Our fermenter customers feed media, acid and base with three odd pumps on three power bricks, and our dealers keep asking for one tidy box. I want a benchtop peristaltic pump unit with three channels, one large and two small, each running on its own, either way. It must take the tubes people already stock: 4.8 bore by 8.0 outside in the large channel, 2.79 by 4.49 in the small ones. I need at least 330 mL/min of water against 1.4 bar from the large one, and 40 mL/min against 1 bar from each small one. Allow 0.4 N m to turn the large pump and 0.1 N m for each small one.

Benches are crowded: at most 300 mm wide, 380 deep and 200 high with everything that sticks out, and under 5 kg. It gets carried about and shoved into things, and the pumps shouldn't take the knock. People stand over it, so let it face up at them if they like. Tubes get changed by hand, without tools. When one splits, the liquid must stay away from motors and electronics. Make it IP31 and fit for rooms up to 40 °C. It runs from an external 24 V supply, within 60 W. Control is over the lab network, with a USB port, plus a manual run switch and a status light per channel on the front.

We'll build about 100 a year. It's a premium product, so steady dosing comes before the last bit of cost, but it still has to earn its keep. Dealers do the repairs with ordinary hand tools. We have mills, lathes, welding, a laser and press brake, and several sorts of printer in house; moulders, foundries, extruders, platers, spring makers and board assemblers are all a phone call away.

**Design reasoning**

**What the channels ask for**

I cap continuous speed at 300 rpm. The large channel then needs 330 / 300 = 1.1 mL a turn and a small one 0.13 mL. The shafts deliver 0.4 × 31.4 = 12.6 W and 2 × 0.1 × 31.4 = 6.3 W. The other load case is the roller's push on the tube, which must close it against the pressure without wearing out shafts and bearings.

**One large head, two small ones**

Independent channels rule out a common motor, which would need clutches and still tie the speeds together. Three identical large heads and drives would simplify spares, but two more large motors at 650 g instead of 260 g add 0.78 kg. On an estimated 4.5 kg that breaks the 5 kg limit. The fine tube on the large track would also give about 0.48 mL a turn, three times too coarse for small doses.

So one head 65 mm wide and two about 40 mm wide sit side by side on the front, each with its own stepper behind the panel. Switches, lamps and sockets fill the spaces.

**A cabinet that takes the knocks**

Top, sides, handles and bottom flanges are one folded sleeve of 1.5 mm stainless steel, 250 mm wide. A moulded case would need a tool that 100 a year can't repay. The handles reach 75 mm ahead of the panel and the large head's grip 63 mm, so the handles hit first by 12 mm.

The cabinet stands level on four rubber feet. A leg held by one screw tips it back by 10 degrees.

**Keeping the large tube squeezed**

With a track radius of 19.6 mm, the tube's centre line is 2π × 15.6 = 98 mm long. Three 10 mm rollers displace 30 mm of it: 68 mm × 18.1 mm² = 1.23 mL a turn, or 370 mL/min before any stretch.

The gap under a roller is 2.3 mm against 3.2 mm of doubled wall. A fixed track loses here: 0.2 mm of play and perhaps 0.5 mm of flex after creep would leave only 0.2 of the 0.9 mm squeeze. I therefore float a milled aluminium bed on the tube under two springs of 42 N. The same losses only lengthen the springs, from 84 N together to 62 N at the bed's stop.

The cover turns an aluminium cam lever whose posts lift the bed carrier by 8 mm on two steel rods. That opens 9.6 mm for the 8 mm tube. Shut, the posts stand 6 degrees past centre, so the tube's push holds the cover down. A thumbwheel and jaw at each side stop the tube from creeping through.

**Rotors and drives**

At the springs' most, the bed pushes with 106 N. On a bare motor shaft, 51 mm from the motor's face, that makes 106 × 51 / 25.1 = 215 MPa of rotating bending in 6.35 mm steel. The large rotor therefore runs between two bearings of its own. An acetal Oldham disc drives it and takes 1 mm of offset, where four spigots with 0.15 mm each add up to 0.6 mm.

A small head pushes with 35 N at most, its springs fully pressed, at 18.5 mm: 35 × 18.5 / 12.3 = 53 MPa. Its roller carrier can sit straight on the 5 mm motor shaft, though the motor's front bearing then carries the tube's push, and its life is still to be tested.

The NEMA 23 motor gives 0.7 N m running against 0.4, and each NEMA 17 gives 0.22 against 0.1. Reducers would add backlash and, at 3:1, need 900 rpm from the motors, where steppers weaken.

**A simpler track for the small heads**

Here the loads are low enough for a track that the lid sets through a link. Empty, it stands 0.3 mm low; the tube lifts it by play and flex to a gap of about 1.2 mm, against 1.7 mm of wall. I estimate 1.47 mm at worst after creep. Two springs let the block give where things are tighter. Output is 0.165 mL a turn, about 50 mL/min.

The motor's pilot sits in a bored seat of the pump body, so the printed panel has no part in the gap. Opening the lid lifts the block by 8.1 mm.

**When a tube splits**

The large head drains through a 7 × 12 mm slot at its lowest corner. The rotor's discs sling spray off the sealed bearings, and what still passes falls out of a weep slot ahead of the panel. On each small carrier a slinger throws liquid into a ring channel, whose gutter falls away from the motor.

The left gutter ends above the edge of the network port, where a leak would wet it. A ledge over both data ports catches the leak and falls 5 degrees to the left, to end 12 mm past the USB port. On the leg, drips slant in by 22.7 × tan 10° = 4 mm between the ledge and the foot of the network socket, which stands 5 mm out. The ledge needs 9 mm to shade it and reaches 11.

**Power, heat and wiring**

Shaft work is 19 W, motor losses 9 + 2 × 4.5 = 18 W, drivers 7 W, computer and fan 5 W: 49 W in all. Supply current passes a 4 A fuse and the latching front button, which cuts all drives.

The motors sit on aluminium plates over the floor's intake slots, and a 60 mm fan blows out at the rear. At 15 W/m²K the large motor rises 9 / (0.025 × 15) = 24 K and a small one 30 K. The large motor's driver lies on a thermal pad against the steel floor.

Motors, bearings, fan, sockets, switches and the single-board computer are bought. An interface board and three like driver boards are ours. Each motor lead has four cores of 0.33 mm², and the leads to our own boards end in keyed plugs. The pump tubes run unbroken through the heads, so no hose joint sits inside.

**Processes for 100 a year**

Pump bodies, cover, carrier, blocks and links are sintered PA12, which needs no tool. Their bearing seats, pin holes and small tracks are machined afterwards, because the squeeze depends on them. The lids are printed in clear resin so that the rotor stays visible. The front panel is filament-printed ASA with melted-in inserts. Its ledge is printed apart and glued in, so that the panel can lie face down in the printer. Floor and rear panel are laser-cut 1 mm stainless steel. Rotor and rollers are turned; cam lever, bed and clamp jaws are milled.

**Building and repairing it**

Motors and heads go on the front panel first, then switches, sockets and the ledge. Floor with boards, and rear panel with fan, follow; the harness is plugged in and the sleeve slides on from behind under ten screws.

For repair, the large head comes off forwards after its round cap and two screws. A small head also draws off forwards with its lid open, but its four screws hold the motor too, so the sleeve comes off first. Roller pins can be driven out.

**Check against the brief**

- Three separate channels, either way: met, with a motor, a driver and an on-off-on toggle for each.
- Flow: met by calculation in the small channels, about 50 mL/min against 40. Not shown in the large one: a tenth off for stretch, as in the small sum, leaves 333 mL/min against 330. It has to be measured at 1.4 bar; if it falls short, the 300 rpm cap must rise. Steady dosing over a tube's life: to be tested.
- 1.4 bar and 1 bar: to be tested. The large tube asks for an estimated 60 N, and the bed at its stop gives 62 N. That margin is thin: the bed springs need more force before release, and the bed's fatigue has to be worked out again for it.
- Torque: met on the motors' expected running torque, 1.75 and 2.2 times the load.
- Tube sizes and changing by hand: met; the heads open 9.6 mm for the 8.0 mm tube and 9 mm for the 4.49 mm one. Keeping fingers off running rollers: missed.
- Size, without the tubes: met; 250 wide, about 336 deep and 175 high on the leg, or 180 high with the small lids open.
- Mass: to be weighed with the crossbars on; without them nominally 4.1 kg, though my tally comes nearer 4.5 kg.
- Knocks: missed at a bench corner, which can still get in between the handles; met against a wall or anything wider than the gap between them. Crossbars from handle to handle must keep it out, screwed on because heads and sleeve come off past them. Their number and height have to be worked out against the swinging cover, which comes out to 67 mm, and the hands that change tubes: the large head is 76 mm high, and bars that stop a 30 mm bench top leave gaps hardly fit for a hand. They may take some of the 44 mm of depth left.
- Facing up: met, by 10 degrees on the leg.
- Split tube: to be tested, also for the ledge that leads the left small head's leak past the two data ports.
- Acid and base: not shown. The tubes, and all parts that a leak wets, have to be checked against the customers' liquids.
- IP31: to be tested, both on the leg and standing level, there with the leg's screw put back to close its hole. The air slots are 2 mm wide and a 2 mm brow overhangs the panel. The toggles stand out past it, so rubber boots seal them, and the ledge shades the open data sockets.
- 40 °C: to be tested. I estimate 108 °C in the large driver chip.
- 24 V and 60 W: met by calculation, about 49 W at 300 rpm with nothing drawing power from the USB port. The 5 V converter can give that port up to 7 W more, which makes 56 W before its own loss; the total has to be measured, or the port's current limited.
- Network, USB, manual switches and lights: both ports, and a toggle and a two-colour light per channel, are drawn. The control software isn't shown and has to be tested with them.
- Hand-tool repair: met for heads, motors, boards and rollers; the large rotor's bearings are pressed on and need a puller, so dealers get the rotor as a spare with both bearings fitted.
- 100 a year: no moulds needed, but the hours on printers and machines aren't shown. Cost: not costed. Both have to be worked out before release.

I accept some limits. Volume is counted in motor steps, with no flow sensor or encoder. There is no emergency stop beyond the power button.

No switch stops a rotor when its cover opens, and that I don't accept: the network could start the rollers on someone's fingers. A switch at the cover and at each lid, sealed against a split tube's spray, must cut that channel's driver, and shutting it mustn't restart the pump. Still to be worked out are places where each switch trips before a finger reaches the rollers, and a dry way through the panel for its lead.

The crossbars and these switches are still missing from the model below, and I won't release it without both.

design.py (build123d, millimetres) builds the pieces and their assembly, and ends with product, the parts list, where each made piece names the folder of its shop programs. Its other words: bodies: what moves as one, the first standing still; joins: how the copies of a body hold; joints: a tree, each at 0 in the pose drawn; stops: copies that meet at the end of a range; loops: pins that close a linkage; couples: gears, screws, belts and cables; followers: pushed along until they touch; springs: their two ends; cables: drawn only; order: each copy with the way it comes from, and how far; show: about six seconds of the product at work; along: threaded on before the wire is fixed; in_place: wound, tied or threaded where it sits; limbs: a latch, tab or flap that bends as part of its piece; yearly: how many are made in a year; spec: the ratings, loads, sizes and flows of such a product; drives: what moves each axis. Part 1 of 3:

FILE: design.py
"""Three-channel peristaltic pump unit: one flip-top head and two small heads, each on its own stepper motor."""

from math import cos, hypot, radians, sin, sqrt

from build123d import *


# Cabinet frame: x from the middle, y rearward from the panel's face, z up from the underside.
SIDES = (-1, 1)
M3_CLEAR, M3_COARSE, M4_CLEAR = 3.4, 3.6, 4.5  # ISO 273
PRESS, TIGHT, RUN = 0.05, 0.015, 0.04  # a pin's seat is cut so much under size in plastics and in metal, its running bore so much over
CLINCH_HOLE, STANDOFF_HOLE, STANDOFF_H = 5.4, 4.2, 8  # self-clinching nuts M4 and standoffs, of the hard kind for stainless sheet
EDGE_BREAK = 0.2  # brushed onto the cut edges of sleeve, floor and rear panel
INSERT_M3, INSERT_M4 = (4, 5), (5, 6)  # diameter and length of the heat-set inserts

# Sleeve: top, sides, handles and bottom flanges in one folded sheet
WIDTH, HEIGHT, DEPTH = 250, 117, 245
SLEEVE_T, SLEEVE_R = 1.5, 1.5
HANDLE, BAR, BROW = 75, 12, 2
WINDOW_BACK, WINDOW_R, TIP_R = 6, 5, 2.5
FLANGE = 25
SCREW_X, TOP_FRONT_Y, TOP_REAR_Y = 111, 5, 229
FOOT_X, FOOT_Y, MID_Y = 114.5, (12, 231), 120
FOOT_D, FOOT_SOLE, FOOT_H, FOOT_SEAT = 16, 13, 5, 2.4

# Floor and rear panel
SHEET_T, SHEET_R = 1, 1
FLOOR_W, FLOOR_FRONT = 243, 0.5  # the edge lies behind the panel's face, so that run-off drips clear
FLOOR_Z, ROOF_Z = SLEEVE_T + SHEET_T, HEIGHT - SLEEVE_T
ROOF_GAP, GLIDE_D = 0.6, 12  # the sleeve clears both panels, and rides on two pads in front and two nylon washers on the springy rear flange
PANEL_TOP = ROOF_Z - ROOF_GAP
FLOOR_SCREW_X, FLOOR_SCREW_Y = 55, (9.5, 231)
REAR_W, REAR_FLANGE = 244, 23
VENT_W, VENT_PITCH = 2, 4.5  # IP31: no 2.5 mm probe enters
INTAKE_Y, INTAKE_L, INTAKE_COUNT = 45, 36, 44  # the air enters under the motors
FAN_AT, FAN, FAN_T, FAN_HOLES, FAN_BORE = (35, 62), 60, 15, 50, 57  # 60 mm fan
GRILLE_COUNT, GRILLE_WEB = 12, 4

# The leg under the front edge tilts the cabinet back onto its rear feet; with its one screw out, the cabinet stands level on four.
TILT, LEG_Y, LEG_D, LEG_R = 10, 14.5, 31, 4
LEG_SCREW_Y, LEG_PEG_Y, LEG_PEG, LEG_SEAT = 19, 8, 4, 8
PEG_RELIEF = (6, 0.5)  # width and depth, in the front panel's sill
RISE = (FOOT_Y[1] + FOOT_SOLE / 2) * sin(radians(TILT)) + FOOT_H * cos(radians(TILT))
POSE = Pos(0, 0, RISE) * Rot(-TILT, 0, 0)

# Front panel
PANEL_W, PANEL_T, PANEL_R = 246.4, 4, 2
RIM_T, RIM_DEPTH, RIB_X, RIB_Z = 2.4, 12, -46, 37
SILL_T, SEAL_D, SEAL_L, SEAL_GROOVE = 4, 3, 240, (1.2, 3.4, 2)  # a foam cord, squeezed by a third, seals the panel to the floor; its groove's floor from, to, and depth
HEAD_1, SMALL_HEADS = (-87, 50), ((25.5, 69), (83.5, 69))
TOGGLE_X, LED_X, TOGGLE_Z = -25.5, -12.8, (92, 70.5, 49)
TOGGLE_BUSH, TOGGLE_PIVOT, TOGGLE_THROW = 6, 2, 12
BOOT_D, BOOT_BASE, BOOT_WALL, BOOT_L = 11, 3, 0.8, 18
LED_D, LED_SEAT, LED_LEGS = 5, 5.2, 1.9
PORT_Z, USB_X, LAN_X, BUTTON_X, SOCKET_X = 20, -3, 35, 67.5, 101.5
USB_SHELL, LAN_SHELL, PORT_SCREWS = (17, 11.5, 1.5), (16.5, 14, 5), ((-13, 5), (13, -5))
PORT_FLANGE, PORT_DEPTH = (33, 18, 4), 26
# The ledge leads a leak of the left small head past the data ports, and on the leg it shades them from drips. It falls to the left, by so many degrees.
LEDGE_AT, LEDGE_L, LEDGE_T, LEDGE_REACH, LEDGE_LIP, LEDGE_SEAT, LEDGE_FALL = (12, 34), 72, 2, 11, 2, 1.5, 5
ROUND_BUSH, BUSH_FLATS, SPANNER_D, BUTTON_TRAVEL = 16, 15, 27, 1.5  # M16 x 1 with two flats; room for a 19 mm socket spanner

# Motors: NEMA 23 and NEMA 17 faces
N23, N23_L, N23_HOLES, N23_PILOT, N23_SHAFT, N23_OUT, N23_FLANGE = 56.4, 56, 47.14, 38.1, 6.35, 21, 5
N17, N17_L, N17_HOLES, N17_PILOT, N17_SHAFT, N17_OUT = 42.3, 40, 31, 22, 5, 24
SHAFT_FLAT, N23_Y = 0.5, 20
# The motors sit on aluminium plates in the intake air. The large one loses 9 W from 0.025 m2, a small one 4.5 W from 0.010: at 15 W/m2K they rise 24 and 30 K.
LARGE_PLATE, LARGE_PLATE_Z, LARGE_PLATE_POSTS = (66, 92, 3), 7.5, (48, 82)
SMALL_PLATE, SMALL_PLATE_AT = (114, 62, 2), (54.5, 72)
SMALL_SPIGOT, SPIGOT_SHORT, PILOT_SEAT = 26, 0.3, (N17_PILOT + 0.02, 2)
POST_Y = N23_Y - LARGE_PLATE[2]

# Large head, about its rotor's axis on the panel's face. Outlines: width, crown, shoulder, jowl, chin, corner radius.
PLATE_OUTLINE, HEAD_OUTLINE, COVER_ROOM = (69, 46.3, 34, -15, -32.5, 6), (65, 45.3, 34, -14, -30.5, 4), (61, 43.3, 33, -14, -30.5, 2)
PLATE_T, COVER_BACK, SPLIT, COVER_INSIDE, FACE, FACE_BULGE, FACE_R = 10, 10.5, 41.5, 50.5, 54.5, 1.8, 2
SEAM, SEAM_GAP, SEAM_BEVEL, ARCH, ARCH_W = 4, 0.5, 1.8, 13.5, 46
TAB_X, TAB_L = (20, 28), 3
GRIP_Z, GRIP_L, GRIP_H, GRIP_FACE, GRIP_SUNK, GRIP_PEG_X = 23.5, 49, 17, 55.8, 1.5, 12
GRIP_PEG, GRIP_HOLE, GRIP_SLOT = 3, 3.2, 4  # one peg locates the grip in a hole, the other clocks it in a slot
GRIP_BLEND = ((FACE - 2, 15, 22, 11), (FACE - 0.5, 6, 8, 4), (GRIP_FACE, 1.5, 0.8, 1))  # the cover swells up to the grip: distance from the panel, added length and height, tip radius
CAP_Z, CAP_D, CAP_SEAT = -8.5, 37, 52
HOOK_AT, HOOK_W, HOOK_T, HOOK_L = (15, -3.5), 6, 1, 10  # the cap snaps in over the head's screws
BARB, BARB_AT, HOOK_PLAY = 0.8, 7.6, 0.15  # the barbs slope at 45 degrees and let go at about 15 N
PLATE_SCREW_R, BODY_SCREWS, BODY_SCREW_SEAT = 27, (7, -20.5), 44.5
SPIGOT, DOWEL_AT, DOWEL_D, DOWEL_IN = 24, (22, -8.5), 3, 5
PILOT_PLAY = 0.3  # of each spigot between motor and head
BEARING_D, BEARING_BORE, BEARING_W, BEARING_Y = 16, 8, 5, (15, 42)  # 688, sealed and stainless
JOURNAL, BEARING_SEAT, END_FLOAT = BEARING_BORE + 0.006, BEARING_D + 0.01, 0.2  # inner rings pressed on k5 journals, outer rings slide in H7 seats
BACK_WALL, TUB_TOP, TUB_R = 20.5, -0.3, 17.8
# A split tube drains at the tub's lowest corner: the pump's 370 mL/min stand 3 deep over its 78 mm2, and it passes 1,200 before the level reaches a bearing.
# The rotor's discs sling spray off the sealed bearings. What passes the rear one is slung off the Oldham disc and falls out through the weep slot, ahead of the panel.
DRAIN, WEEP_W = (7, 12), 6
TUBE_Y, TUBE_D, TUBE_BORE = 31, 8, 4.8  # size 25 tube
# Tube centre line 2 pi x 15.6 = 98 mm, less 3 x 10 mm under the rollers, x 18.1 mm2 = 1.23 mL a turn: 370 mL/min at 300 rpm.
# The bed rides on the tube, BED_DROP above its stop, so its springs set the squeeze: 2.3 against 3.2 of wall.
# Play (0.2) and flex (0.25 new, 0.5 after creep) only lengthen the springs, from 84 N to 62 at the stop; the tube at 1.4 bar asks about 60.
ROLLER_D, ROLLER_R, ROLLER_PIN, GAP, WRAP = 10, 12.3, 4, 2.3, 62
BUSH_D, BUSH_L = 7, 12  # oil-filled bronze: 0.36 MPa m/s at 300 rpm, of 1.8 allowed
TRACK_R = ROLLER_R + ROLLER_D / 2 + GAP
DISC_D, DISC_T, SPOOL_GAP, SPOOL_CORE, SHOULDER_D = 32, 3.5, 13, 10, 10
TANG_W, TANG_L, ROTOR_BACK, ROTOR_FRONT = 2.95, 6, 8, 47.5
# Oldham coupling: an acetal disc slides one way in the hub and the other way on the tang. It takes 1 of offset; the four spigots add up to 0.6.
HUB_D, HUB_L, HUB_BACK, HUB_SET, HUB_SLOT, HUB_FLOAT = 16, 14, 9, 4.5, (4, 3.5), 1
OLDHAM_TONGUE, OLDHAM_WEB, OLDHAM_SLOT, OLDHAM_LEAD = (HUB_SLOT[0] - 0.05, 3.3), 2.4, (TANG_W + 0.05, 5.8), 0.6
OLDHAM_L = OLDHAM_TONGUE[1] + OLDHAM_WEB + OLDHAM_SLOT[1]
HINGE, CAM_R, CAM_PAST, COVER_OPEN = (-24, 35), 9, 6, 90  # further open, the cover would meet the handle
HINGE_PIN, HINGE_PIN_L, POST_PIN, POST_L, LUG_R = 4, 24, 4, 10, 4
POST = (HINGE[0] + CAM_R * sin(radians(CAM_PAST)), HINGE[1] - CAM_R * cos(radians(CAM_PAST)))
BED_LIFT = CAM_R * (cos(radians(CAM_PAST)) - cos(radians(COVER_OPEN - CAM_PAST)))
EAR_X, CHEEK_X, HINGE_PLAY = (6.6, 12.2), (12.5, 16.8), 0.3
LUG_X = EAR_X[0] - HINGE_PLAY
TONGUE_X, TONGUE_Y, TONGUE_Z, FORK_Y, COVER_SCREWS = 15, (-49.5, -41.5), (31.8, 35.8), -30, (11.5, -45.5)  # the cam lever carries the cover
# Two O-rings in each hinge hold cover and lids open. Each lies below the face, in a counterbore, and is squeezed by a fifth as the pin goes in.
# At 1 N a mm and a friction of 0.5 a pair holds 25 N mm on the cover's pin and 6 on a lid's; their weights ask 7 and 2.
CORD, RING_SEAT = 1, (0.8, 1.3)  # the seat's depth from the pin, and its length
COVER_RING, LID_RING = 3.8, 1.8  # bores
GUIDE_AT, GUIDE_D, GUIDE_L, GUIDE_TOP = (22.3, -21), 4, 28, 8.5
# The bed is 3.3 thick at its crown and 4.1 at its knees. Each roller swings the stress there by 40 and 30 MPa either way (49 and 38 at 106 N); thinly anodised 6061-T6 bears about 75 for good.
BED_W, BED_X, BED_TOP, BED_SEAT, BED_SCREW_X, BED_SCREW_L = 12, 25.4, 22.9, 17, 21.4, 15
KNEE_X, KNEE_R, BRIDGE_Z = 16.5, 3.5, (21, 29.3)  # the bed slides in under the carrier's bridge
BED_DROP, BED_GIVE, BED_PLAY, SIDE_PAD_Y = 0.7, 0.7, 0.04, (-36.5, -28)  # travel down and up; play at each side, between milled pads
PAD_Z = (BED_SEAT + 9, BED_SEAT + BED_SCREW_L - BED_DROP)
BED_SPRING = dict(wire=1.1, outer=7, active_coils=4, free_length=11.7, fitted_length=PAD_Z[0] - BED_SEAT)  # 2 x 42 N
CLAMP_X, CLAMP_SIZE, CLAMP_Z, CLAMP_TRAVEL = 27, (6, 7.8), (-13, -3.2), 4.8  # opens 7.9 to 3.1, for tubes of 8 to 4
WHEEL_D, WHEEL_T, WHEEL_Z, STUD_L, STUD_PITCH = 12, 4, -18, 9.6, 0.5

# Small heads, about the rotor's axis on the panel's face
SMALL_W, SMALL_BACK, SMALL_FOOT, EAR_R, SMALL_SEAT = 37.4, 4, -22.5, 4.6, 2.1
LID_HINGE, BAR_D, KNUCKLE_X, LID_OPEN, SMALL_PIN = (-3.5, 29), 5.4, 5, 100, 2
LID_W, LID_FRONT, LID_FOOT, LID_TOP, LID_WALL, LID_RIB_X = 37, 23, -20, (28.5, 24.5), 1.5, (6.8, 8.8)
LID_CORNER, SCALLOP, FOOT_WINDOW = 3.5, (-11.5, 13, 3), (9.5, 3.5)  # the scallop's middle, length and depth
FINE_Y, FINE_D, FINE_BORE, EXIT_X = 14.5, 4.49, 2.79, 8.5
# Tube centre line 2 pi x 7.6 = 48 mm, less 3 x 6 mm under the rollers and a tenth for stretch, x 6.1 mm2 = 0.165 mL a turn: 50 mL/min at 300 rpm.
# Empty, the track stands TRACK_DROP below centre. The tube lifts it by the play of the reamed joints (0.17) and their flex (0.15), to a gap of 1.2 against 1.7 of wall.
# Creep and tolerances open that to 1.47 at most; where it is tighter, the block rides on its springs.
SMALL_ROLLER_D, SMALL_ROLLER_R, SMALL_GAP, TRACK_DROP = 5, 6.15, 1.2, 0.3
SMALL_TRACK_R = SMALL_ROLLER_R + SMALL_ROLLER_D / 2 + SMALL_GAP
CARRIER_D, CARRIER_BACK, CARRIER_DRUM, CARRIER_GAP, CARRIER_DISC, CARRIER_CORE, CARRIER_SET = 17, 1, 9.5, 8, 2, 6.6, 5.5
# A groove parts a slinger off the carrier's rear end. It throws a split tube's liquid into a ring channel of the body, whose gutter falls forward, away from the motor.
SLINGER_T, SLINGER_GROOVE, SLINGER_NECK, CARRIER_ROOM = 1, 2, 8, CARRIER_D + 1  # the head still draws off over the carrier
CHANNEL_D, CHANNEL_Y, GUTTER_W, GUTTER_Y, GUTTER_Z = 21, (-3, -0.5), 6, -2, -13
ROTOR_ANGLES = (60, 230, 220)  # of the first roller from upright, clockwise
BLOCK_X, BLOCK_FRONT, BLOCK_FOOT, BLOCK_TOP, RIM_R, BLOCK_RIB_PITCH = 10, 20, 3.3, 20, 12.7, 3
BLOCK_PIN, BLOCK_GIVE, CRANK_R, CRANK_ANGLE, LINK_R = (-10.5, 16), 0.8, 6.5, 21, 2.2  # the link's line meets the tube's plane within the guides, so the block doesn't cock
BLOCK_SLOT, WING_TOP, LINK_X, LINK_EYE = SMALL_PIN + 0.1, 13, 3, LID_RIB_X[0] - 0.2
# The crank pin slips through lid and link by hand, so that nothing is pressed against the resin; an E-clip inside each side wall keeps it in.
LID_PIN_L, CLIP_GROOVE, CLIP_D, CLIP_T = 36, 1.5, 4, 0.4  # DIN 6799
CLIP_X, CLIP_WAY, CLIP_SPIN = LID_W / 2 - LID_WALL - 0.2 - CLIP_T / 2, (0, -0.1, -1), 180
CRANK = (LID_HINGE[0] - CRANK_R * sin(radians(CRANK_ANGLE)), LID_HINGE[1] - CRANK_R * cos(radians(CRANK_ANGLE)))
LINK_L = hypot(CRANK[0] - BLOCK_PIN[0], CRANK[1] - BLOCK_PIN[1])
CRANK_OPEN = (LID_HINGE[0] - CRANK_R * sin(radians(CRANK_ANGLE + LID_OPEN)), LID_HINGE[1] - CRANK_R * cos(radians(CRANK_ANGLE + LID_OPEN)))
BLOCK_LIFT = CRANK_OPEN[1] - sqrt(LINK_L**2 - (CRANK_OPEN[0] - BLOCK_PIN[0]) ** 2) - BLOCK_PIN[1]
BLOCK_DIP = BLOCK_PIN[1] - LID_HINGE[1] + sqrt((CRANK_R + LINK_L) ** 2 - (LID_HINGE[0] - BLOCK_PIN[0]) ** 2)  # as the link passes centre
ROD_AT, ROD_D, ROD_L, ROD_FOOT, ROD_WALL = (11.2, -7.8), 2.5, 24, -4, 2.5  # the rods stand inboard of the motor screws' heads
NOTCH_X, NOTCH_H = ROD_AT[0] + 0.5, 5.4  # with the lid open, the upper motor screws come straight out through the wings
BLOCK_SPRING_X, BLOCK_SPRING_SEAT = 7, 9.5
BLOCK_SPRING = dict(wire=0.6, outer=4, active_coils=4, free_length=7.1, fitted_length=BLOCK_PIN[1] - SMALL_PIN / 2 - BLOCK_SPRING_SEAT)  # 2 x 11.5 N; the tube asks about 15
CATCH_X, CATCH_Z, CATCH_AT, CATCH_BARB, CATCH_HOLD = (15, 16.1), (-12.2, -5.5), -13.2, 0.75, 0.6  # two arms snap behind beads in the lid; with the link they hold 7 N at its lip
JAW_X, JAW_TAIL, JAW_NECK, JAW_Z, JAW_H, JAW_SEAT = (1.1, 8.65), -5.8, -12.4, -16, 8, (5, -15.2)  # with the thickest tube in it; the spring pushes in line with the tube
JAW_PIN_Y, JAW_PIN_Z, JAW_PIN_L = -8.5, 2.05, 24  # each jaw has its own pin, and its tail reaches past its twin
JAW_CHEEK, JAW_FRONT, JAW_MOUTH, TOOTH_H, TOOTH_Z = (10.55, 12.55), 20.5, (4.8, 11.8), 0.45, 1.75  # the empty mouth is 5.1 wide
JAW_SHUT = (JAW_CHEEK[0] - JAW_X[1], 0)  # how far each head's jaws have sprung out: empty, their teeth close to 1.75 and so grip tubes from 1.9
JAW_SPRINGS = [dict(wire=0.4, outer=3.4, active_coils=13, free_length=18, fitted_length=round(2 * (JAW_SEAT[0] + shut), 1)) for shut in JAW_SHUT]  # 2.7 to 5.1 N

# Tubes as they hang: the large one in the cabinet's frame, the fine one above the bench
LARGE_LEFT = [(-39, -27, -45), (-71, -29, -35), (-100, -30, -22), (-119, -31, -9), (-131, -31, 2), (-136, -31, 16), (-135, -31, 31), (-129, -31, 43)]
LARGE_RIGHT = [(-37, -30, 46.5), (-11, -29, 41), (15, -27, 37)]
FINE_LEFT = [(67, -14, 71), (56, -27, 50), (49, -43, 33), (51, -61, 18), (60, -78, 8), (69, -96, 6), (81, -111, 8), (97, -116, 6), (112, -110, 3), (123, -97, 6), (127, -81, 10),
             (128, -63, 13), (127, -45, 11), (124, -26, 7), (112, -13, 3), (93, -8, 5), (74, -7, 8), (54, -9, 6), (33, -13, 3), (13, -21, 3), (-6, -31, 3)]
FINE_RIGHT = [(86, -18, 69), (77, -35, 49), (67, -53, 32), (60, -72, 18), (58, -91, 7), (68, -107, 3), (86, -113, 3), (102, -107, 3), (116, -96, 3), (127, -82, 4), (134, -66, 8),
              (134, -47, 6), (124, -31, 3), (109, -19, 3), (89, -14, 4), (71, -20, 8), (58, -34, 8), (56, -53, 4), (67, -68, 3), (83, -79, 4), (100, -88, 9), (118, -92, 14),
              (134, -85, 10), (139, -69, 3), (130, -52, 4), (119, -37, 9), (111, -19, 10), (99, -3, 6), (80, -2, 3), (66, -17, 3), (61, -36, 3), (64, -55, 3)]

# Boards: size and pitch of the holes; plugs as reference: (x, y, turn) on the board
BOARD_T, BOARD_R, BOARD_HOLE, BOARD_Z = 1.6, 3, 3.2, SLEEVE_T + STANDOFF_H
INTERFACE_AT, INTERFACE, INTERFACE_HOLES = (45, 184), (130, 70), (120, 60)
DRIVERS_AT, DRIVER, DRIVER_HOLES = ((-20, 118), (35, 118), (90, 118)), (48, 44), (39, 35)
COMPUTER_AT, COMPUTER, COMPUTER_HOLES, COMPUTER_SHIFT = (-85, 190), (56, 85), (49, 58), -10  # Raspberry Pi hole pattern
PIN_PITCH, CONTACT = 2.54, 0.02  # sprung contacts grip a plug by so much
COMPUTER_LAN, COMPUTER_USB, COMPUTER_HEADER = 17.7, (-1, -19), (-24.5, 7.5 * PIN_PITCH)
POWER_PLUGS = {"J1": (57, -15, 90), "J2": (57, 2, 90)}
POWER_POLES = {"J1": 2, "J2": 3}  # the button's plug leaves its middle pole empty, so neither lead closes a circuit on the other's header
LINK_PLUG, FAN_PLUG = {"J3": (-42, 29, 0)}, {"J10": (8, 29, 0)}
DRIVE_PLUGS = {"J4": (-42, -29, 0), "J5": (-10, -29, 0), "J6": (34, -29, 0)}
PANEL_PLUGS = {"J7": (-59, 17, 90), "J8": (-59, 0, 90), "J9": (-59, -17, 90)}
DRIVER_IN, DRIVER_OUT = (0, 17, 0), (0, -17, 0)
GAP_PAD, GAP_PAD_T = 25, 8  # a soft pad, squeezed between driver 1 and the floor, carries the chip's heat down
XH_H, VH_H, VH_PITCH, VH_HOLE, CHIP_H = 9.8, 16.5, 3.96, 1.7, 1.2  # JST XH and VH with their plugs, HTSSOP-28

TURNS = {"up": Rot(0, 0, 0), "down": Rot(180, 0, 0), "front": Rot(90, 0, 0), "rear": Rot(-90, 0, 0), "right": Rot(0, 90, 0), "left": Rot(0, -90, 0)}


def corners(w, h, at=(0, 0)):
    return [(at[0] + i * w / 2, at[1] + j * h / 2) for j in SIDES for i in SIDES]


def ring_of(radius, count, first=0):
    return [(radius * sin(radians(first + k * 360 / count)), radius * cos(radians(first + k * 360 / count))) for k in range(count)]


def both(span, side):
    return tuple(side * v for v in span)


def slab(x, y, z, mode=Mode.ADD):
    """A block between two values on each axis."""
    with Locations((sum(x) / 2, sum(y) / 2, sum(z) / 2)):
        Box(*(abs(b - a) for a, b in (x, y, z)), mode=mode)


def pocket(x, y, z):
    slab(x, y, z, Mode.SUBTRACT)


def boss(d, x, y, z, mode=Mode.ADD):
    """A cylinder along the one axis that is given two values."""
    axis = [isinstance(v, tuple) for v in (x, y, z)].index(True)
    span = (x, y, z)[axis]
    with Locations(tuple(sum(v) / 2 if v is span else v for v in (x, y, z))):
        Cylinder(d / 2, abs(span[1] - span[0]), rotation=((0, 90, 0), (90, 0, 0), (0, 0, 0))[axis], mode=mode)


def bore(d, x, y, z):
    boss(d, x, y, z, Mode.SUBTRACT)


def lead_in(d, at, outward, size=0.3):
    """A 45 degree chamfer at the mouth of a hole."""
    with Locations(Plane(at, z_dir=outward)):
        Cone(d / 2 - 0.1, d / 2 + size, size + 0.1, align=(Align.CENTER, Align.CENTER, Align.MAX), mode=Mode.SUBTRACT)


def ring_seat(pin, face, side, at):
    """The counterbore for a hinge's friction ring, with lead-ins for ring and pin."""
    d, floor = pin + 2 * RING_SEAT[0], face - RING_SEAT[1]
    bore(d, both((floor, face), side), *at)
    lead_in(d, (side * face, *at), (side, 0, 0), 0.15)
    lead_in(pin, (side * floor, *at), (side, 0, 0), 0.2)


def forward(sketch, start, end, mode=Mode.ADD):
    """Extrudes a front view between two distances ahead of y = 0."""
    extrude(Plane.XZ.offset(start) * sketch, end - start, dir=(0, -1, 0), mode=mode)


def across(sketch, span, mode=Mode.ADD):
    """Extrudes a side view (y, z) between two values of x."""
    extrude(Plane.YZ.offset(min(span)) * sketch, abs(span[1] - span[0]), dir=(1, 0, 0), mode=mode)


def polygon(*points):
    with BuildSketch() as sketch:
        with BuildLine():
            Polyline(*points, close=True)
        make_face()
    return sketch.sketch


def turned(*points):
    """Revolves a half section (radius, z) about Z."""
    revolve(Plane.XZ * polygon(*points), Axis.Z)


def strap(a, b, width):
    """A bar with round ends about two points."""
    with BuildSketch() as sketch:
        middle = (Vector(a) + Vector(b)) / 2
        SlotCenterPoint(middle, b, width)
    return sketch.sketch


# ---------------------------------------------------------------- cabinet

def break_edges(sheet, thickness):
    """Breaks both sides of a sheet's outline, windows and slots. The round holes lie under heads or take clinch fasteners."""
    skins = sheet.faces().filter_by(lambda face: 2 * face.area / sum(e.length for e in face.edges()) > thickness)
    rims = (sheet.faces() - skins).edges()
    chamfer([e for e in skins.edges() if e in rims and not e.is_closed], EDGE_BREAK)


def front_notch(steps):
    """The cut-out between the handles, seen from above; steps are its right-hand corners from the handle's tip inward."""
    tip = WIDTH / 2 - BAR
    right = [(tip + 4, -HANDLE - 5), (tip + 4, -HANDLE), (tip, -HANDLE), *steps]
    with BuildSketch() as notch:
        add(polygon(*right, *[(-x, y) for x, y in reversed(right)]))
        for (x, y), radius in zip(right[2:], (TIP_R, WINDOW_R, TIP_R)):
            fillet([v for v in notch.vertices() if abs(abs(v.X) - x) + abs(v.Y - y) < 0.01], radius)
    return notch.sketch


def top_notch():
    return front_notch([(WIDTH / 2 - BAR, -BROW)])


def bottom_notch():
    return front_notch([(WIDTH / 2 - BAR, -BROW), (WIDTH / 2 - FLANGE, -BROW), (WIDTH / 2 - FLANGE, DEPTH + 5)])


WINDOW = (HANDLE - BAR - WINDOW_BACK, HEIGHT - 2 * BAR)
WINDOW_Y = -WINDOW_BACK - WINDOW[0] / 2
TOP_HOLES = [(s * SCREW_X, y, d) for y, d in ((TOP_FRONT_Y, M3_CLEAR), (TOP_REAR_Y, M4_CLEAR)) for s in SIDES]
FEET = [(s * FOOT_X, y) for y in FOOT_Y for s in SIDES]
MID_SCREWS = [(s * SCREW_X, MID_Y) for s in SIDES]
FLOOR_SCREWS = [(s * FLOOR_SCREW_X, y) for y in FLOOR_SCREW_Y for s in SIDES]
BOARD_POSTS = [*corners(*INTERFACE_HOLES, INTERFACE_AT), *(p for at in DRIVERS_AT for p in corners(*DRIVER_HOLES, at))]
COMPUTER_POSTS = corners(*COMPUTER_HOLES, COMPUTER_AT)
FLOOR_NUTS = [*MID_SCREWS, (0, LEG_SCREW_Y)]
FLOOR_HOLES = [*((x, y, M4_CLEAR) for x, y in FEET + FLOOR_SCREWS), *((x, y, CLINCH_HOLE) for x, y in FLOOR_NUTS),
               *((x, y, STANDOFF_HOLE) for x, y in BOARD_POSTS + COMPUTER_POSTS), (0, LEG_PEG_Y, LEG_PEG + 0.3)]
REAR_TOP_NUTS, REAR_FOOT_NUTS = [(s * SCREW_X, TOP_REAR_Y) for s in SIDES], FEET[2:] + FLOOR_SCREWS[2:]
MOTOR_POSTS = corners(*LARGE_PLATE_POSTS, (HEAD_1[0], HEAD_1[1] + LARGE_PLATE_Z))


def make_sleeve():
    with BuildPart() as sleeve:
        with BuildSketch(mode=Mode.PRIVATE) as section:
            with Locations((0, HEIGHT / 2)):
                RectangleRounded(WIDTH, HEIGHT, SLEEVE_R + SLEEVE_T)
                RectangleRounded(WIDTH - 2 * SLEEVE_T, HEIGHT - 2 * SLEEVE_T, SLEEVE_R, mode=Mode.SUBTRACT)
        forward(section.sketch, -DEPTH, HANDLE)
        extrude(Plane.XY.offset(ROOF_Z) * top_notch(), SLEEVE_T, dir=(0, 0, 1), mode=Mode.SUBTRACT)
        extrude(bottom_notch(), SLEEVE_T, dir=(0, 0, 1), mode=Mode.SUBTRACT)
        with BuildSketch(Plane.YZ):
            with Locations((WINDOW_Y, HEIGHT / 2)):
                RectangleRounded(*WINDOW, WINDOW_R)
        extrude(amount=WIDTH, both=True, mode=Mode.SUBTRACT)
        for x, y, d in TOP_HOLES:
            bore(d, x, y, (ROOF_Z, HEIGHT))
        for x, y in FEET + MID_SCREWS:
            bore(M4_CLEAR, x, y, (0, SLEEVE_T))
        break_edges(sleeve, SLEEVE_T)
    return sleeve.part


def floor_blank():
    with BuildSketch() as blank:
        with Locations((0, (DEPTH + FLOOR_FRONT) / 2)):
            RectangleRounded(FLOOR_W, DEPTH - FLOOR_FRONT, 1)
        for x, y, d in FLOOR_HOLES:
            with Locations((x, y)):
                Circle(d / 2, mode=Mode.SUBTRACT)
        with Locations((0, INTAKE_Y)), GridLocations(VENT_PITCH, 0, INTAKE_COUNT, 1):
            SlotOverall(INTAKE_L, VENT_W, rotation=90, mode=Mode.SUBTRACT)  # air intake
    return blank.sketch


def make_floor():
    with BuildPart() as floor:
        extrude(floor_blank(), SHEET_T)
        break_edges(floor, SHEET_T)
    return floor.part


def fan_openings():
    """The fan's guard and screw holes, about its axis."""
    with BuildSketch() as guard:
        for k in range(GRILLE_COUNT):
            x = (k - (GRILLE_COUNT - 1) / 2) * VENT_PITCH
            length = round(sqrt((FAN_BORE / 2) ** 2 - x**2) - GRILLE_WEB / 2)
            with Locations(*[(x, s * (GRILLE_WEB + length) / 2) for s in SIDES]):
                SlotOverall(length, VENT_W, rotation=90)
        with Locations(*corners(FAN_HOLES, FAN_HOLES)):
            Circle(M4_CLEAR / 2)
    return guard.sketch


def make_rear_panel():
    with BuildPart() as panel:
        with BuildSketch(mode=Mode.PRIVATE) as section:
            with Locations((DEPTH - REAR_FLANGE, (FLOOR_Z + PANEL_TOP) / 2)):
                RectangleRounded(2 * REAR_FLANGE, PANEL_TOP - FLOOR_Z, SHEET_R + SHEET_T)
                RectangleRounded(2 * (REAR_FLANGE - SHEET_T), PANEL_TOP - FLOOR_Z - 2 * SHEET_T, SHEET_R, mode=Mode.SUBTRACT)
                Rectangle(REAR_FLANGE, HEIGHT, align=(Align.MAX, Align.CENTER), mode=Mode.SUBTRACT)
        across(section.sketch, (-REAR_W / 2, REAR_W / 2))
        forward(Pos(*FAN_AT) * fan_openings(), -DEPTH, SHEET_T - DEPTH, Mode.SUBTRACT)
        for x, y in REAR_TOP_NUTS:
            bore(CLINCH_HOLE, x, y, (PANEL_TOP - SHEET_T, PANEL_TOP))
        for x, y in REAR_FOOT_NUTS:
            bore(CLINCH_HOLE, x, y, (FLOOR_Z, FLOOR_Z + SHEET_T))
        break_edges(panel, SHEET_T)
    return panel.part


def make_front_panel():
    middle, height = (FLOOR_Z + PANEL_TOP) / 2, PANEL_TOP - FLOOR_Z
    through = (0, N23_Y)
    with BuildPart() as panel:
        with BuildSketch(mode=Mode.PRIVATE) as face:
            with Locations((0, middle)):
                RectangleRounded(PANEL_W, height, PANEL_R)
        forward(face.sketch, -RIM_DEPTH, 0)
        chamfer(panel.faces().sort_by(Axis.Y)[-1].edges(), 0.8)  # leads the sleeve on
        chamfer(panel.faces().sort_by(Axis.Y)[0].edges(), 0.4)
        pocket(both(SIDES, PANEL_W / 2 - RIM_T), (PANEL_T, RIM_DEPTH), (FLOOR_Z + SILL_T, PANEL_TOP - RIM_T))
        slab((RIB_X - RIM_T / 2, RIB_X + RIM_T / 2), (PANEL_T, RIM_DEPTH - 1), (FLOOR_Z + RIM_T, PANEL_TOP - RIM_T))
        slab((RIB_X, PANEL_W / 2 - RIM_T), (PANEL_T, RIM_DEPTH - 1), (RIB_Z, RIB_Z + RIM_T))
        # Bosses for the inserts that the sleeve and the floor screw into
        for s in SIDES:
            slab((s * SCREW_X - 5, s * SCREW_X + 5), (PANEL_T, RIM_DEPTH - 1), (PANEL_TOP - 10, PANEL_TOP))
            across(polygon((0.5, PANEL_TOP), (1.5, ROOF_Z), (RIM_DEPTH - 3.5, ROOF_Z), (RIM_DEPTH - 1, PANEL_TOP)), (s * SCREW_X - 5, s * SCREW_X + 5))
            bore(INSERT_M3[0], s * SCREW_X, TOP_FRONT_Y, (ROOF_Z - 8, ROOF_Z))
        for x, y in FEET[:2] + FLOOR_SCREWS[:2]:
            slab((x - 5.5, x + 5.5), (PANEL_T, y + 5.5), (FLOOR_Z, FLOOR_Z + 7.3))
            bore(INSERT_M4[0], x, y, (FLOOR_Z, FLOOR_Z + 7.3))
        near, far, deep = SEAL_GROOVE  # the rear flank slopes, and so prints without support
        across(polygon((near, FLOOR_Z), (near, FLOOR_Z + deep), (far, FLOOR_Z + deep), (far + deep, FLOOR_Z)), both(SIDES, SEAL_L / 2), Mode.SUBTRACT)
        pocket(both(SIDES, PEG_RELIEF[0] / 2), (far, RIM_DEPTH), (FLOOR_Z, FLOOR_Z + PEG_RELIEF[1]))  # clears the leg's peg, behind the seal
        # Posts and spigot for the large motor's plate
        x, z = HEAD_1
        boss(N23_PILOT, x, (PANEL_T, POST_Y + 1.2), z)
        chamfer(panel.faces().sort_by(Axis.Y)[-1].edges(), 0.4)
        for px, pz in MOTOR_POSTS:
            forward(strap((px, pz), HEAD_1, 5), 1 - RIM_DEPTH, -PANEL_T)
            boss(10, px, (PANEL_T, POST_Y), pz)
            bore(INSERT_M4[0], px, (POST_Y - 9, POST_Y), pz)
        bore(N23_PILOT - 6, x, (PANEL_T, N23_Y), z)
        bore(SPIGOT + PILOT_PLAY, x, through, z)
        for px, pz in ring_of(PLATE_SCREW_R, 4):
            bore(M3_COARSE, x + px, through, z + pz)  # the spigot centres the plate; its screws only clamp it
        # The small motors' plate lies on a solid skin
        with BuildSketch(Plane.XZ.offset(-PANEL_T)):
            with Locations(SMALL_PLATE_AT):
                RectangleRounded(SMALL_PLATE[0] + 0.6, SMALL_PLATE[1] + 0.6, BOARD_R)
        extrude(amount=SMALL_PLATE[2], mode=Mode.SUBTRACT)
        for x, z in SMALL_HEADS:
            bore(SMALL_SPIGOT + PILOT_PLAY, x, through, z)
            for px, pz in corners(N17_HOLES, N17_HOLES, (x, z)):
                bore(M3_CLEAR, px, through, pz)
        for z in TOGGLE_Z:
            bore(TOGGLE_BUSH + 0.3, TOGGLE_X, through, z)
            boss(LED_D + 4, LED_X, (PANEL_T, LED_SEAT), z)
            bore(LED_D + 0.2, LED_X, through, z)
        for x, (w, h, _) in ((USB_X, USB_SHELL), (LAN_X, LAN_SHELL)):
            with BuildSketch(Plane.XZ):
                with Locations((x, PORT_Z)):
                    RectangleRounded(w + 0.5, h + 0.5, 1)
            extrude(amount=-PANEL_T, mode=Mode.SUBTRACT)
            for px, pz in PORT_SCREWS:
                bore(M3_CLEAR, x + px, through, PORT_Z + pz)
        with BuildSketch(Plane.XZ):  # groove that the ledge is glued into
            with Locations(LEDGE_AT):
                Rectangle(LEDGE_L + 0.2, LEDGE_T + 0.2, rotation=LEDGE_FALL)
        extrude(amount=-LEDGE_SEAT, mode=Mode.SUBTRACT)
        for x in (BUTTON_X, SOCKET_X):
            with BuildSketch(Plane.XZ):  # the flats keep the bush from turning
                with Locations((x, PORT_Z)):
                    Circle(ROUND_BUSH / 2 + 0.15)
                    Rectangle(BUSH_FLATS + 0.3, 2 * ROUND_BUSH, mode=Mode.INTERSECT)
            extrude(amount=-PANEL_T, mode=Mode.SUBTRACT)
            bore(SPANNER_D, x, (PANEL_T, N23_Y), PORT_Z)
    return panel.part


def make_port_ledge():  # about the middle of its root; the lip keeps the liquid on it when the cabinet stands level
    t, inside = LEDGE_T / 2, LEDGE_T - LEDGE_REACH
    with BuildPart() as ledge:
        across(polygon((LEDGE_SEAT, -t), (LEDGE_SEAT, t), (inside, t), (inside, t + LEDGE_LIP), (-LEDGE_REACH, t + LEDGE_LIP), (-LEDGE_REACH, -t)), both(SIDES, LEDGE_L / 2))
    return ledge.part


def large_plate_blank():
    """About the motor's axis."""
    with BuildSketch() as blank:
        with Locations((0, LARGE_PLATE_Z)):
            RectangleRounded(*LARGE_PLATE[:2], BOARD_R)
            with Locations(*corners(*LARGE_PLATE_POSTS)):
                Circle(M4_CLEAR / 2, mode=Mode.SUBTRACT)
        Circle((N23_PILOT + PILOT_PLAY) / 2, mode=Mode.SUBTRACT)
        with Locations(*corners(N23_HOLES, N23_HOLES)):
            Circle(CLINCH_HOLE / 2, mode=Mode.SUBTRACT)
    return blank.sketch


def make_large_motor_plate():
    with BuildPart() as plate:
        extrude(large_plate_blank(), LARGE_PLATE[2])
    return plate.part


def small_plate_blank():
    with BuildSketch() as blank:
        RectangleRounded(*SMALL_PLATE[:2], BOARD_R)
        for x, z in SMALL_HEADS:
            with Locations((x - SMALL_PLATE_AT[0], z - SMALL_PLATE_AT[1])):
                Circle((SMALL_SPIGOT + PILOT_PLAY) / 2, mode=Mode.SUBTRACT)
                with Locations(*corners(N17_HOLES, N17_HOLES)):
                    Circle(M3_CLEAR / 2, mode=Mode.SUBTRACT)
    return blank.sketch


def make_small_motor_plate():
    with BuildPart() as plate:
        extrude(small_plate_blank(), SMALL_PLATE[2])
    return plate.part


def make_tilt_leg():
    """Upright on z = 0; its top lies against the floor sheet."""
    underside = POSE * Pos(0, LEG_Y, SLEEVE_T)
    top = Plane((0, 0, underside.position.Z), x_dir=(1, 0, 0), z_dir=Plane(POSE).z_dir)
    with BuildPart() as leg:
        Cylinder(LEG_D / 2, top.origin.Z + 5, align=(Align.CENTER, Align.CENTER, Align.MIN))
        fillet(leg.faces().sort_by(Axis.Z)[0].edges(), LEG_R)
        split(bisect_by=top, keep=Keep.BOTTOM)
        with BuildSketch(top):
            with Locations((0, LEG_PEG_Y - LEG_Y)):
                Circle(LEG_PEG / 2)  # clocks the leg
        extrude(amount=SHEET_T - 0.1)
        for d, depth in ((M4_CLEAR, 0), (12, LEG_SEAT)):
            with BuildSketch(top.offset(-depth)):
                with Locations((0, LEG_SCREW_Y - LEG_Y)):
                    Circle(d / 2)
            extrude(amount=-top.origin.Z - 5, mode=Mode.SUBTRACT)
    return leg.part


# ---------------------------------------------------------------- large head

def outline(width, crown, shoulder, jowl, chin, radius):
    w = width / 2
    with BuildSketch() as sketch:
        with BuildLine():
            ThreePointArc((w, shoulder), (0, crown), (-w, shoulder))
            Line((-w, shoulder), (-w, jowl))
            ThreePointArc((-w, jowl), (0, chin), (w, jowl))
            Line((w, jowl), (w, shoulder))
        make_face()
        fillet(sketch.vertices(), radius)
    return sketch.sketch


def beyond_seam(drop, to):
    """All between the arched seam, lowered by drop, and the height to."""
    z, w = SEAM - drop, ARCH_W / 2
    with BuildSketch() as sketch:
        with BuildLine():
            ThreePointArc((w, z), (0, ARCH - drop), (-w, z))
            Polyline((-w, z), (-40, z), (-40, to), (40, to), (40, z), (w, z))
        make_face()
        fillet([v for v in sketch.vertices() if abs(abs(v.X) - w) < 0.01], 8)
    return sketch.sketch


def head_body(back):
    """The head's outer body, from back to its bowed face."""
    w = HEAD_OUTLINE[0] / 2 + 1
    with BuildPart() as body:
        forward(outline(*HEAD_OUTLINE), back, FACE + 1)
        with BuildSketch(Plane.XY.offset(-60)):
            with BuildLine():
                ThreePointArc((-w, FACE_BULGE - FACE), (0, -FACE), (w, FACE_BULGE - FACE))
                Polyline((w, FACE_BULGE - FACE), (w, 0), (-w, 0), (-w, FACE_BULGE - FACE))
            make_face()
        extrude(amount=120, dir=(0, 0, 1), mode=Mode.INTERSECT)
        fillet(body.faces().sort_by(Axis.Y)[0].edges(), FACE_R)
    return body.part


def lens(length, height, tip=0):
    with BuildSketch() as sketch:
        with BuildLine():
            for s in SIDES:
                ThreePointArc((s * length / 2, 0), (0, s * height / 2), (-s * length / 2, 0))
        make_face()
        if tip:
            fillet(sketch.vertices(), tip)
    return sketch.sketch


def make_mounting_plate():
    swing = -HINGE[0] - COVER_BACK
    with BuildPart() as plate:
        forward(outline(*PLATE_OUTLINE), 0, PLATE_T)
        fillet(plate.faces().sort_by(Axis.Y)[0].edges(), 0.6)
        boss(SPIGOT, 0, (0, PANEL_T - 1), 0)
        chamfer(plate.faces().sort_by(Axis.Y)[-1].edges(), 0.5)
        bore(HUB_D + 2 * HUB_FLOAT, 0, (-PLATE_T, PANEL_T), 0)
        bore(SPIGOT + PILOT_PLAY, 0, (-PLATE_T, 4 - PLATE_T), 0)
        lead_in(SPIGOT + PILOT_PLAY, (0, -PLATE_T, 0), (0, -1, 0), 0.5)
        # Room for the cover's rear edge and tabs to swing down
        with BuildSketch(Plane.XY.offset(HINGE[1])):
            with BuildLine():
                edge, crown = (30, HINGE[0] + swing + 0.3), (0, HINGE[0] + hypot(swing, HEAD_OUTLINE[1] - HINGE[1]) + 0.4)
                ThreePointArc(edge, crown, (-edge[0], edge[1]))
                Polyline((-edge[0], edge[1]), (-edge[0], HINGE[0]), (edge[0], HINGE[0]), edge)
            make_face()
        revolve(axis=Axis((0, *HINGE), (1, 0, 0)), mode=Mode.SUBTRACT)
        for s in SIDES:
            bore(2 * (swing + TAB_L + 1.8), both((TAB_X[0] - 0.3, TAB_X[1] + 0.3), s), *HINGE)
            bore(INSERT_M3[0], s * BODY_SCREWS[0], (-PLATE_T, 7 - PLATE_T), BODY_SCREWS[1])
        for x, z in ring_of(PLATE_SCREW_R, 4):
            bore(INSERT_M3[0], x, (-6, 0), z)
    return plate.part


def make_head_body():
    w = HEAD_OUTLINE[0] / 2
    with BuildPart() as body:
        forward(outline(*HEAD_OUTLINE), PLATE_T, SPLIT)
        pocket((-w, w), (-SPLIT, -PLATE_T), (SEAM - 0.8, 60))
        slab((-w, w), (-SPLIT, 4 - SPLIT), (0, SEAM))  # the shut cover rests here
        pocket((2.2 - w, w - 2.2), (-SPLIT, -16.5), (TUB_TOP, SEAM))
        # Back wall and the lug that the cover turns on
        slab((2.5 - w, w - 2.5), (-16.5, -PLATE_T), (0, 16))
        slab((-17.5, 17.5), (-BACK_WALL, -PLATE_T), (TUB_TOP, 16))
        ledge = HINGE[1] + HINGE[0] + COVER_BACK  # the open cover's rear edge lands here
        across(polygon((-PLATE_T, 16), (-PLATE_T, ledge), (-17, ledge), (-17, 28), (HINGE[0] + LUG_R, HINGE[1]), (-24.4, HINGE[1]), (-24.4, 16.6), (-BACK_WALL, 16.6), (-BACK_WALL, 16)), (-LUG_X, LUG_X))
        boss(2 * LUG_R, (-LUG_X, LUG_X), *HINGE)
        bore(HINGE_PIN + RUN, (-LUG_X, LUG_X), *HINGE)
        boss(SPIGOT, 0, (-PLATE_T, 3 - PLATE_T), 0)
        chamfer(body.faces().sort_by(Axis.Y)[-1].edges(), 0.5)
        # Rotor's room and rear bearing seat
        with BuildSketch(mode=Mode.PRIVATE) as tub:
            Circle(TUB_R)
            Rectangle(2 * TUB_R, TUB_R, align=(Align.CENTER, Align.MIN), mode=Mode.SUBTRACT)
        forward(tub.sketch, BACK_WALL, SPLIT, Mode.SUBTRACT)
        with BuildSketch(Plane.XY.offset(HEAD_OUTLINE[4])):
            with Locations((0, -BACK_WALL - DRAIN[1] / 2)):
                RectangleRounded(*DRAIN, 2.5)
        extrude(amount=-HEAD_OUTLINE[4], mode=Mode.SUBTRACT)
        bore(BEARING_SEAT, 0, (-BACK_WALL, -BEARING_Y[0]), 0)
        lead_in(BEARING_D, (0, -BACK_WALL, 0), (0, -1, 0))
        bore(BEARING_D - 2.5, 0, (-BACK_WALL, 0), 0)
        bore(HUB_D + 2 * HUB_FLOAT, 0, (1.2 - BEARING_Y[0], 0), 0)
        pocket(both(SIDES, WEEP_W / 2), (1.2 - BEARING_Y[0], 0), (HEAD_OUTLINE[4], 0))
        across(strap((-TUBE_Y, 0), (-TUBE_Y, 10), TUBE_D + 0.8), (-w, w), Mode.SUBTRACT)
        for s in SIDES:
            x = s * CLAMP_X
            pocket((x - CLAMP_SIZE[0] / 2 - 0.2, x + CLAMP_SIZE[0] / 2 + 0.2), (-TUBE_Y - CLAMP_SIZE[1] / 2 - 0.2, -TUBE_Y + CLAMP_SIZE[1] / 2 + 0.2), (CLAMP_Z[0], 0))
            # The thumbwheel and its stud slide in from the side.
            for d, z, h in ((WHEEL_D + 0.6, WHEEL_Z - 0.1, WHEEL_T + 0.2), (M3_CLEAR, WHEEL_Z, WHEEL_T + STUD_L + 1)):
                extrude(Plane.XY.offset(z) * strap((x, -TUBE_Y), (s * 50, -TUBE_Y), d), h, dir=(0, 0, 1), mode=Mode.SUBTRACT)
            bore(GUIDE_D + RUN, s * GUIDE_AT[0], GUIDE_AT[1], (GUIDE_TOP - GUIDE_L - 0.8, 0))  # its floor keeps the rod in
            bore(2, s * GUIDE_AT[0], GUIDE_AT[1], (-40, 0))
            lead_in(GUIDE_D + RUN, (s * GUIDE_AT[0], GUIDE_AT[1], TUB_TOP), (0, 0, 1))
            ring_seat(HINGE_PIN, LUG_X, s, HINGE)
            bore(M3_CLEAR, s * BODY_SCREWS[0], (-SPLIT, 0), BODY_SCREWS[1])
            bore(DOWEL_D - PRESS, s * DOWEL_AT[0], (-SPLIT, DOWEL_IN + 1 - SPLIT), DOWEL_AT[1])
    return body.part


def make_front_support():
    with BuildPart() as support:
        add(head_body(SPLIT))
        forward(beyond_seam(SEAM_GAP, 60), 0, 60, Mode.SUBTRACT)
        loft([Plane.XZ.offset(y) * beyond_seam(drop, 60) for y, drop in ((COVER_INSIDE + 0.8, SEAM_GAP - 0.3), (FACE + 0.5, SEAM_GAP + SEAM_BEVEL))], mode=Mode.SUBTRACT)
        pocket((-30.3, 30.3), (0.3 - COVER_INSIDE, -SPLIT), (TUB_TOP, 20))  # the tube passes over here as it is loaded
        boss(BEARING_D + 7, 0, (-COVER_INSIDE, -SPLIT), 0)
        seat = BEARING_Y[1] + BEARING_W + END_FLOAT
        bore(BEARING_SEAT, 0, (-seat, -SPLIT), 0)
        lead_in(BEARING_D, (0, -SPLIT, 0), (0, 1, 0))
        bore(BEARING_D - 2.5, 0, (-seat - 1.5, -SPLIT), 0)
        bore(CAP_D, 0, (-60, -CAP_SEAT), CAP_Z)
        pocket((-2, 2), (-CAP_SEAT, 1.2 - CAP_SEAT), (-40, CAP_Z - CAP_D / 2 + 3))  # a blade from below lifts the cap
        hook = (CAP_Z + HOOK_AT[1] - HOOK_W / 2 - 0.4, CAP_Z + HOOK_AT[1] + HOOK_W / 2 + 0.4)
        for s in SIDES:
            pocket(both((HOOK_AT[0] - HOOK_T - 1.2, HOOK_AT[0] + HOOK_PLAY), s), (-CAP_SEAT, -SPLIT), hook)
            pocket(both((HOOK_AT[0], HOOK_AT[0] + BARB + 0.5), s), (BARB_AT - CAP_SEAT, -SPLIT), hook)
            bore(M3_CLEAR, s * BODY_SCREWS[0], (-60, 0), BODY_SCREWS[1])
            bore(6.2, s * BODY_SCREWS[0], (-60, -BODY_SCREW_SEAT), BODY_SCREWS[1])
            bore(DOWEL_D + 0.05, s * DOWEL_AT[0], (-SPLIT - DOWEL_IN - 1, -SPLIT), DOWEL_AT[1])
            lead_in(DOWEL_D + 0.05, (s * DOWEL_AT[0], -SPLIT, DOWEL_AT[1]), (0, 1, 0))
    return support.part


def make_round_cap():
    r, rim = CAP_D / 2 - 0.15, FACE - CAP_SEAT - 0.2
    with BuildPart() as cap:
        with BuildSketch(Plane.XZ):
            with BuildLine():
                Polyline((r, rim), (r, 0.3), (r - 0.3, 0), (0, 0), (0, rim + 1))
                TangentArc((0, rim + 1), (r, rim), tangent=(1, 0))
            make_face()
        revolve(axis=Axis.Z)
        x, y = HOOK_AT
        root = HOOK_PLAY - BARB_AT
        hook = ((x - HOOK_T, 0), (x, 0), (x, root), (x + BARB, root - BARB), (x + BARB, root - BARB - 0.3), (x - 0.1, -HOOK_L), (x - HOOK_T, -HOOK_L))
        for s in SIDES:
            forward(polygon(*((s * u, z) for u, z in hook)), -y - HOOK_W / 2, -y + HOOK_W / 2)
    return cap.part

def make_flip_cover():
    with BuildPart() as cover:
        add(head_body(COVER_BACK))
        loft([Plane.XZ.offset(y) * Pos(0, GRIP_Z) * lens(GRIP_L + more, GRIP_H + swell, tip) for y, more, swell, tip in GRIP_BLEND])
        forward(beyond_seam(0, -60), 0, 60, Mode.SUBTRACT)
        forward(outline(*COVER_ROOM), 0, COVER_INSIDE, Mode.SUBTRACT)
        fillet(cover.edges().filter_by(Axis.X).group_by(Axis.Y)[-1].group_by(Axis.Z)[0], 8)
        with BuildSketch(mode=Mode.PRIVATE) as tabs:
            add(outline(*HEAD_OUTLINE))
            add(outline(*COVER_ROOM), mode=Mode.SUBTRACT)
            with Locations(*[(s * sum(TAB_X) / 2, HINGE[1]) for s in SIDES]):
                Rectangle(TAB_X[1] - TAB_X[0], 20, mode=Mode.INTERSECT)
        forward(tabs.sketch, COVER_BACK - TAB_L, COVER_BACK)
        # Seat for the cam lever's tongue
        slab(both(SIDES, TONGUE_X + 1.5), (-COVER_INSIDE, TONGUE_Y[1]), (TONGUE_Z[1] - 1.5, COVER_ROOM[1] - 0.8))
        slab((-8, 8), (-COVER_INSIDE, TONGUE_Y[1]), (TONGUE_Z[1], COVER_ROOM[1] + 0.2))
        pocket(both(SIDES, TONGUE_X + 0.15), (TONGUE_Y[0] - 0.15, TONGUE_Y[1]), TONGUE_Z)
        for s in SIDES:
            bore(INSERT_M3[0], s * COVER_SCREWS[0], COVER_SCREWS[1], (TONGUE_Z[1], TONGUE_Z[1] + INSERT_M3[1] + 1))
        with BuildSketch(Plane.XZ.offset(COVER_INSIDE)):  # for the grip's pegs
            with Locations((-GRIP_PEG_X, GRIP_Z)):
                Circle(GRIP_HOLE / 2)
            with Locations((GRIP_PEG_X, GRIP_Z)):
                SlotOverall(GRIP_SLOT, GRIP_HOLE)
        extrude(amount=GRIP_FACE - COVER_INSIDE, mode=Mode.SUBTRACT)
    return cover.part


def lever_profile():
    (hy, hz), rear, sole = HINGE, HINGE[0] + 4.3, POST[1] - 3.3
    outline = {(TONGUE_Y[0], TONGUE_Z[0]): 0.5, (TONGUE_Y[0], TONGUE_Z[1]): 0.5, (hy - 12, TONGUE_Z[1]): 7, (hy - 3, hz + 4.5): 4, (rear, hz + 4.5): 4, (rear, sole): 3, (hy - 2, sole): 3, (hy - 11, TONGUE_Z[0]): 7}
    with BuildSketch() as profile:
        add(polygon(*outline))
        for corner, radius in outline.items():
            fillet(profile.vertices().sort_by_distance(corner)[0], radius)
    return profile.sketch


def make_cam_lever():  # the squeeze passes through it from the cam posts to the hinge pin; the cover only moves it
    with BuildPart() as lever:
        across(lever_profile(), (-TONGUE_X, TONGUE_X))
        pocket(both(SIDES, EAR_X[0]), (FORK_Y, 0), (0, 50))
        for s in SIDES:
            pocket(both((EAR_X[1], TONGUE_X), s), (TONGUE_Y[1], 0), (0, 50))
            bore(M3_CLEAR, s * COVER_SCREWS[0], COVER_SCREWS[1], TONGUE_Z)
        for d, at in ((HINGE_PIN, HINGE), (POST_PIN, POST)):
            bore(d - TIGHT, (-TONGUE_X, TONGUE_X), *at)
            lead_in(d, (EAR_X[1], *at), (1, 0, 0), 0.2)
            lead_in(d, (-EAR_X[1], *at), (-1, 0, 0), 0.2)
    return lever.part


def make_grip():
    with BuildPart() as grip:
        with BuildSketch():
            add(lens(GRIP_L + 4, GRIP_H + 0.3))
            split(bisect_by=Plane.XZ)
        revolve(axis=Axis.X)
        split(bisect_by=Plane.XZ.offset(GRIP_SUNK), keep=Keep.TOP)
        for s in SIDES:
            boss(GRIP_PEG, s * GRIP_PEG_X, (-GRIP_SUNK, 4 - GRIP_SUNK), 0)
        chamfer(grip.edges().group_by(Axis.Y)[-1], 0.3)
    return grip.part


def make_bed_carrier():
    front, near, far, rear = 0.5 - SPLIT, -TUBE_Y - BED_W / 2 - 0.3, -TUBE_Y + BED_W / 2 + 0.4, POST[0] + 2.8
    leg, heel, belly, top = (BED_X + 0.4, BED_X + 4.4), GUIDE_AT[0] - 4, 16.6, BED_SEAT + BED_GIVE
    with BuildPart() as carrier:
        slab((-leg[0], leg[0]), (front, near), BRIDGE_Z)
        for s in SIDES:
            # Shoulder and leg, slanted at the rear to clear the open cover
            plan = polygon(*((s * x, y) for x, y in ((CHEEK_X[0], front), (leg[1], front), (leg[1], 4.5 - TUBE_Y), (heel + 0.7, rear), (CHEEK_X[0], rear))))
            extrude(plan, PAD_Z[1], dir=(0, 0, 1))
            forward(polygon((s * leg[1], PAD_Z[1] - 3), (s * leg[1], PAD_Z[1]), (s * (leg[1] - 3), PAD_Z[1])), 0, SPLIT, Mode.SUBTRACT)
            slab(both((heel, leg[1]), s), (far - 2, GUIDE_AT[1] + 4), (0, GUIDE_TOP + 1.5))
            pocket(both((0, heel), s), (front, rear), (0, belly))
            pocket(both((0, leg[0]), s), (front, far), (0, top))  # its roof ends the bed's travel
            pocket(both((0, heel), s), (near, far), (0, belly + 4))
            bore(BED_SPRING["outer"] + 0.4, s * BED_SCREW_X, -TUBE_Y, (0, PAD_Z[0]))
            # The pads take the rollers' side thrust off the bed's screws.
            forward(polygon((s * leg[0], TUBE_D / 2 + 0.5), (s * (BED_X + BED_PLAY), TUBE_D / 2 + 1.5), (s * (BED_X + BED_PLAY), BED_SEAT), (s * leg[0], BED_SEAT)), *both(SIDE_PAD_Y[::-1], -1))
            across(strap((-TUBE_Y, 0), (-TUBE_Y - 20, 0), TUBE_D + 0.2), both(leg, s), Mode.SUBTRACT)  # upper tube clamp, open to the front for loading
            across(strap((HINGE[0] - CAM_R - 0.3, POST[1]), (0, POST[1]), POST_PIN + 0.2), both(CHEEK_X, s), Mode.SUBTRACT)  # cam slot, open to the rear
            bore(GUIDE_D - PRESS, s * GUIDE_AT[0], GUIDE_AT[1], (0, GUIDE_TOP))
            lead_in(GUIDE_D, (s * GUIDE_AT[0], GUIDE_AT[1], 0), (0, 0, -1))
            extrude(Plane.XY.offset(PAD_Z[0]) * strap((s * BED_SCREW_X - 0.1, -TUBE_Y), (s * BED_SCREW_X + 0.1, -TUBE_Y), 4.4), PAD_Z[1] - PAD_Z[0], dir=(0, 0, 1), mode=Mode.SUBTRACT)
    return carrier.part


def tube_bend(radius):
    """Centre and radius of the bend that leads a tube's centre line from the track's end out level with the rotor's axis."""
    r = radius * cos(radians(WRAP)) / (1 - cos(radians(WRAP)))
    return ((radius + r) * sin(radians(WRAP)), r), r


def bed_profile():
    (cx, cz), r = tube_bend(TRACK_R - TUBE_D / 2)
    end = (TRACK_R * sin(radians(WRAP)), TRACK_R * cos(radians(WRAP)))
    lip = (BED_X, cz - sqrt((r - TUBE_D / 2) ** 2 - (cx - BED_X) ** 2))
    with BuildSketch() as profile:
        with BuildLine():
            RadiusArc((0, TRACK_R), end, TRACK_R)
            RadiusArc(end, lip, TUBE_D / 2 - r)
            Polyline(lip, (BED_X, BED_SEAT), (KNEE_X, BED_SEAT))
            TangentArc((0, BED_TOP), (KNEE_X, BED_SEAT), tangent=(1, 0))
            mirror(about=Plane.YZ)
        make_face()
        fillet([v for v in profile.vertices() if abs(abs(v.X) - KNEE_X) < 0.01], KNEE_R)
    return profile.sketch


BED_THREAD, BED_TAPPED, BED_DRILLED = 4, 5, 6.5


def make_bed():
    with BuildPart() as bed:
        forward(bed_profile(), -BED_W / 2, BED_W / 2)
        for s in SIDES:
            bore(3, s * BED_SCREW_X, 0, (BED_SEAT - BED_TAPPED, BED_SEAT))
            bore(2.5, s * BED_SCREW_X, 0, (BED_SEAT - BED_DRILLED, BED_SEAT))
    return bed.part


def clamp_profile():
    with BuildSketch() as profile:
        with Locations((0, sum(CLAMP_Z) / 2)):
            RectangleRounded(CLAMP_SIZE[1], CLAMP_Z[1] - CLAMP_Z[0], 0.4)
        with Locations((0, 0.7)):
            Circle(TUBE_D / 2 + 0.5, mode=Mode.SUBTRACT)
    return profile.sketch


def make_clamp_jaw():
    with BuildPart() as jaw:
        across(clamp_profile(), both(SIDES, CLAMP_SIZE[0] / 2))
        bore(3, 0, 0, CLAMP_Z)
    return jaw.part
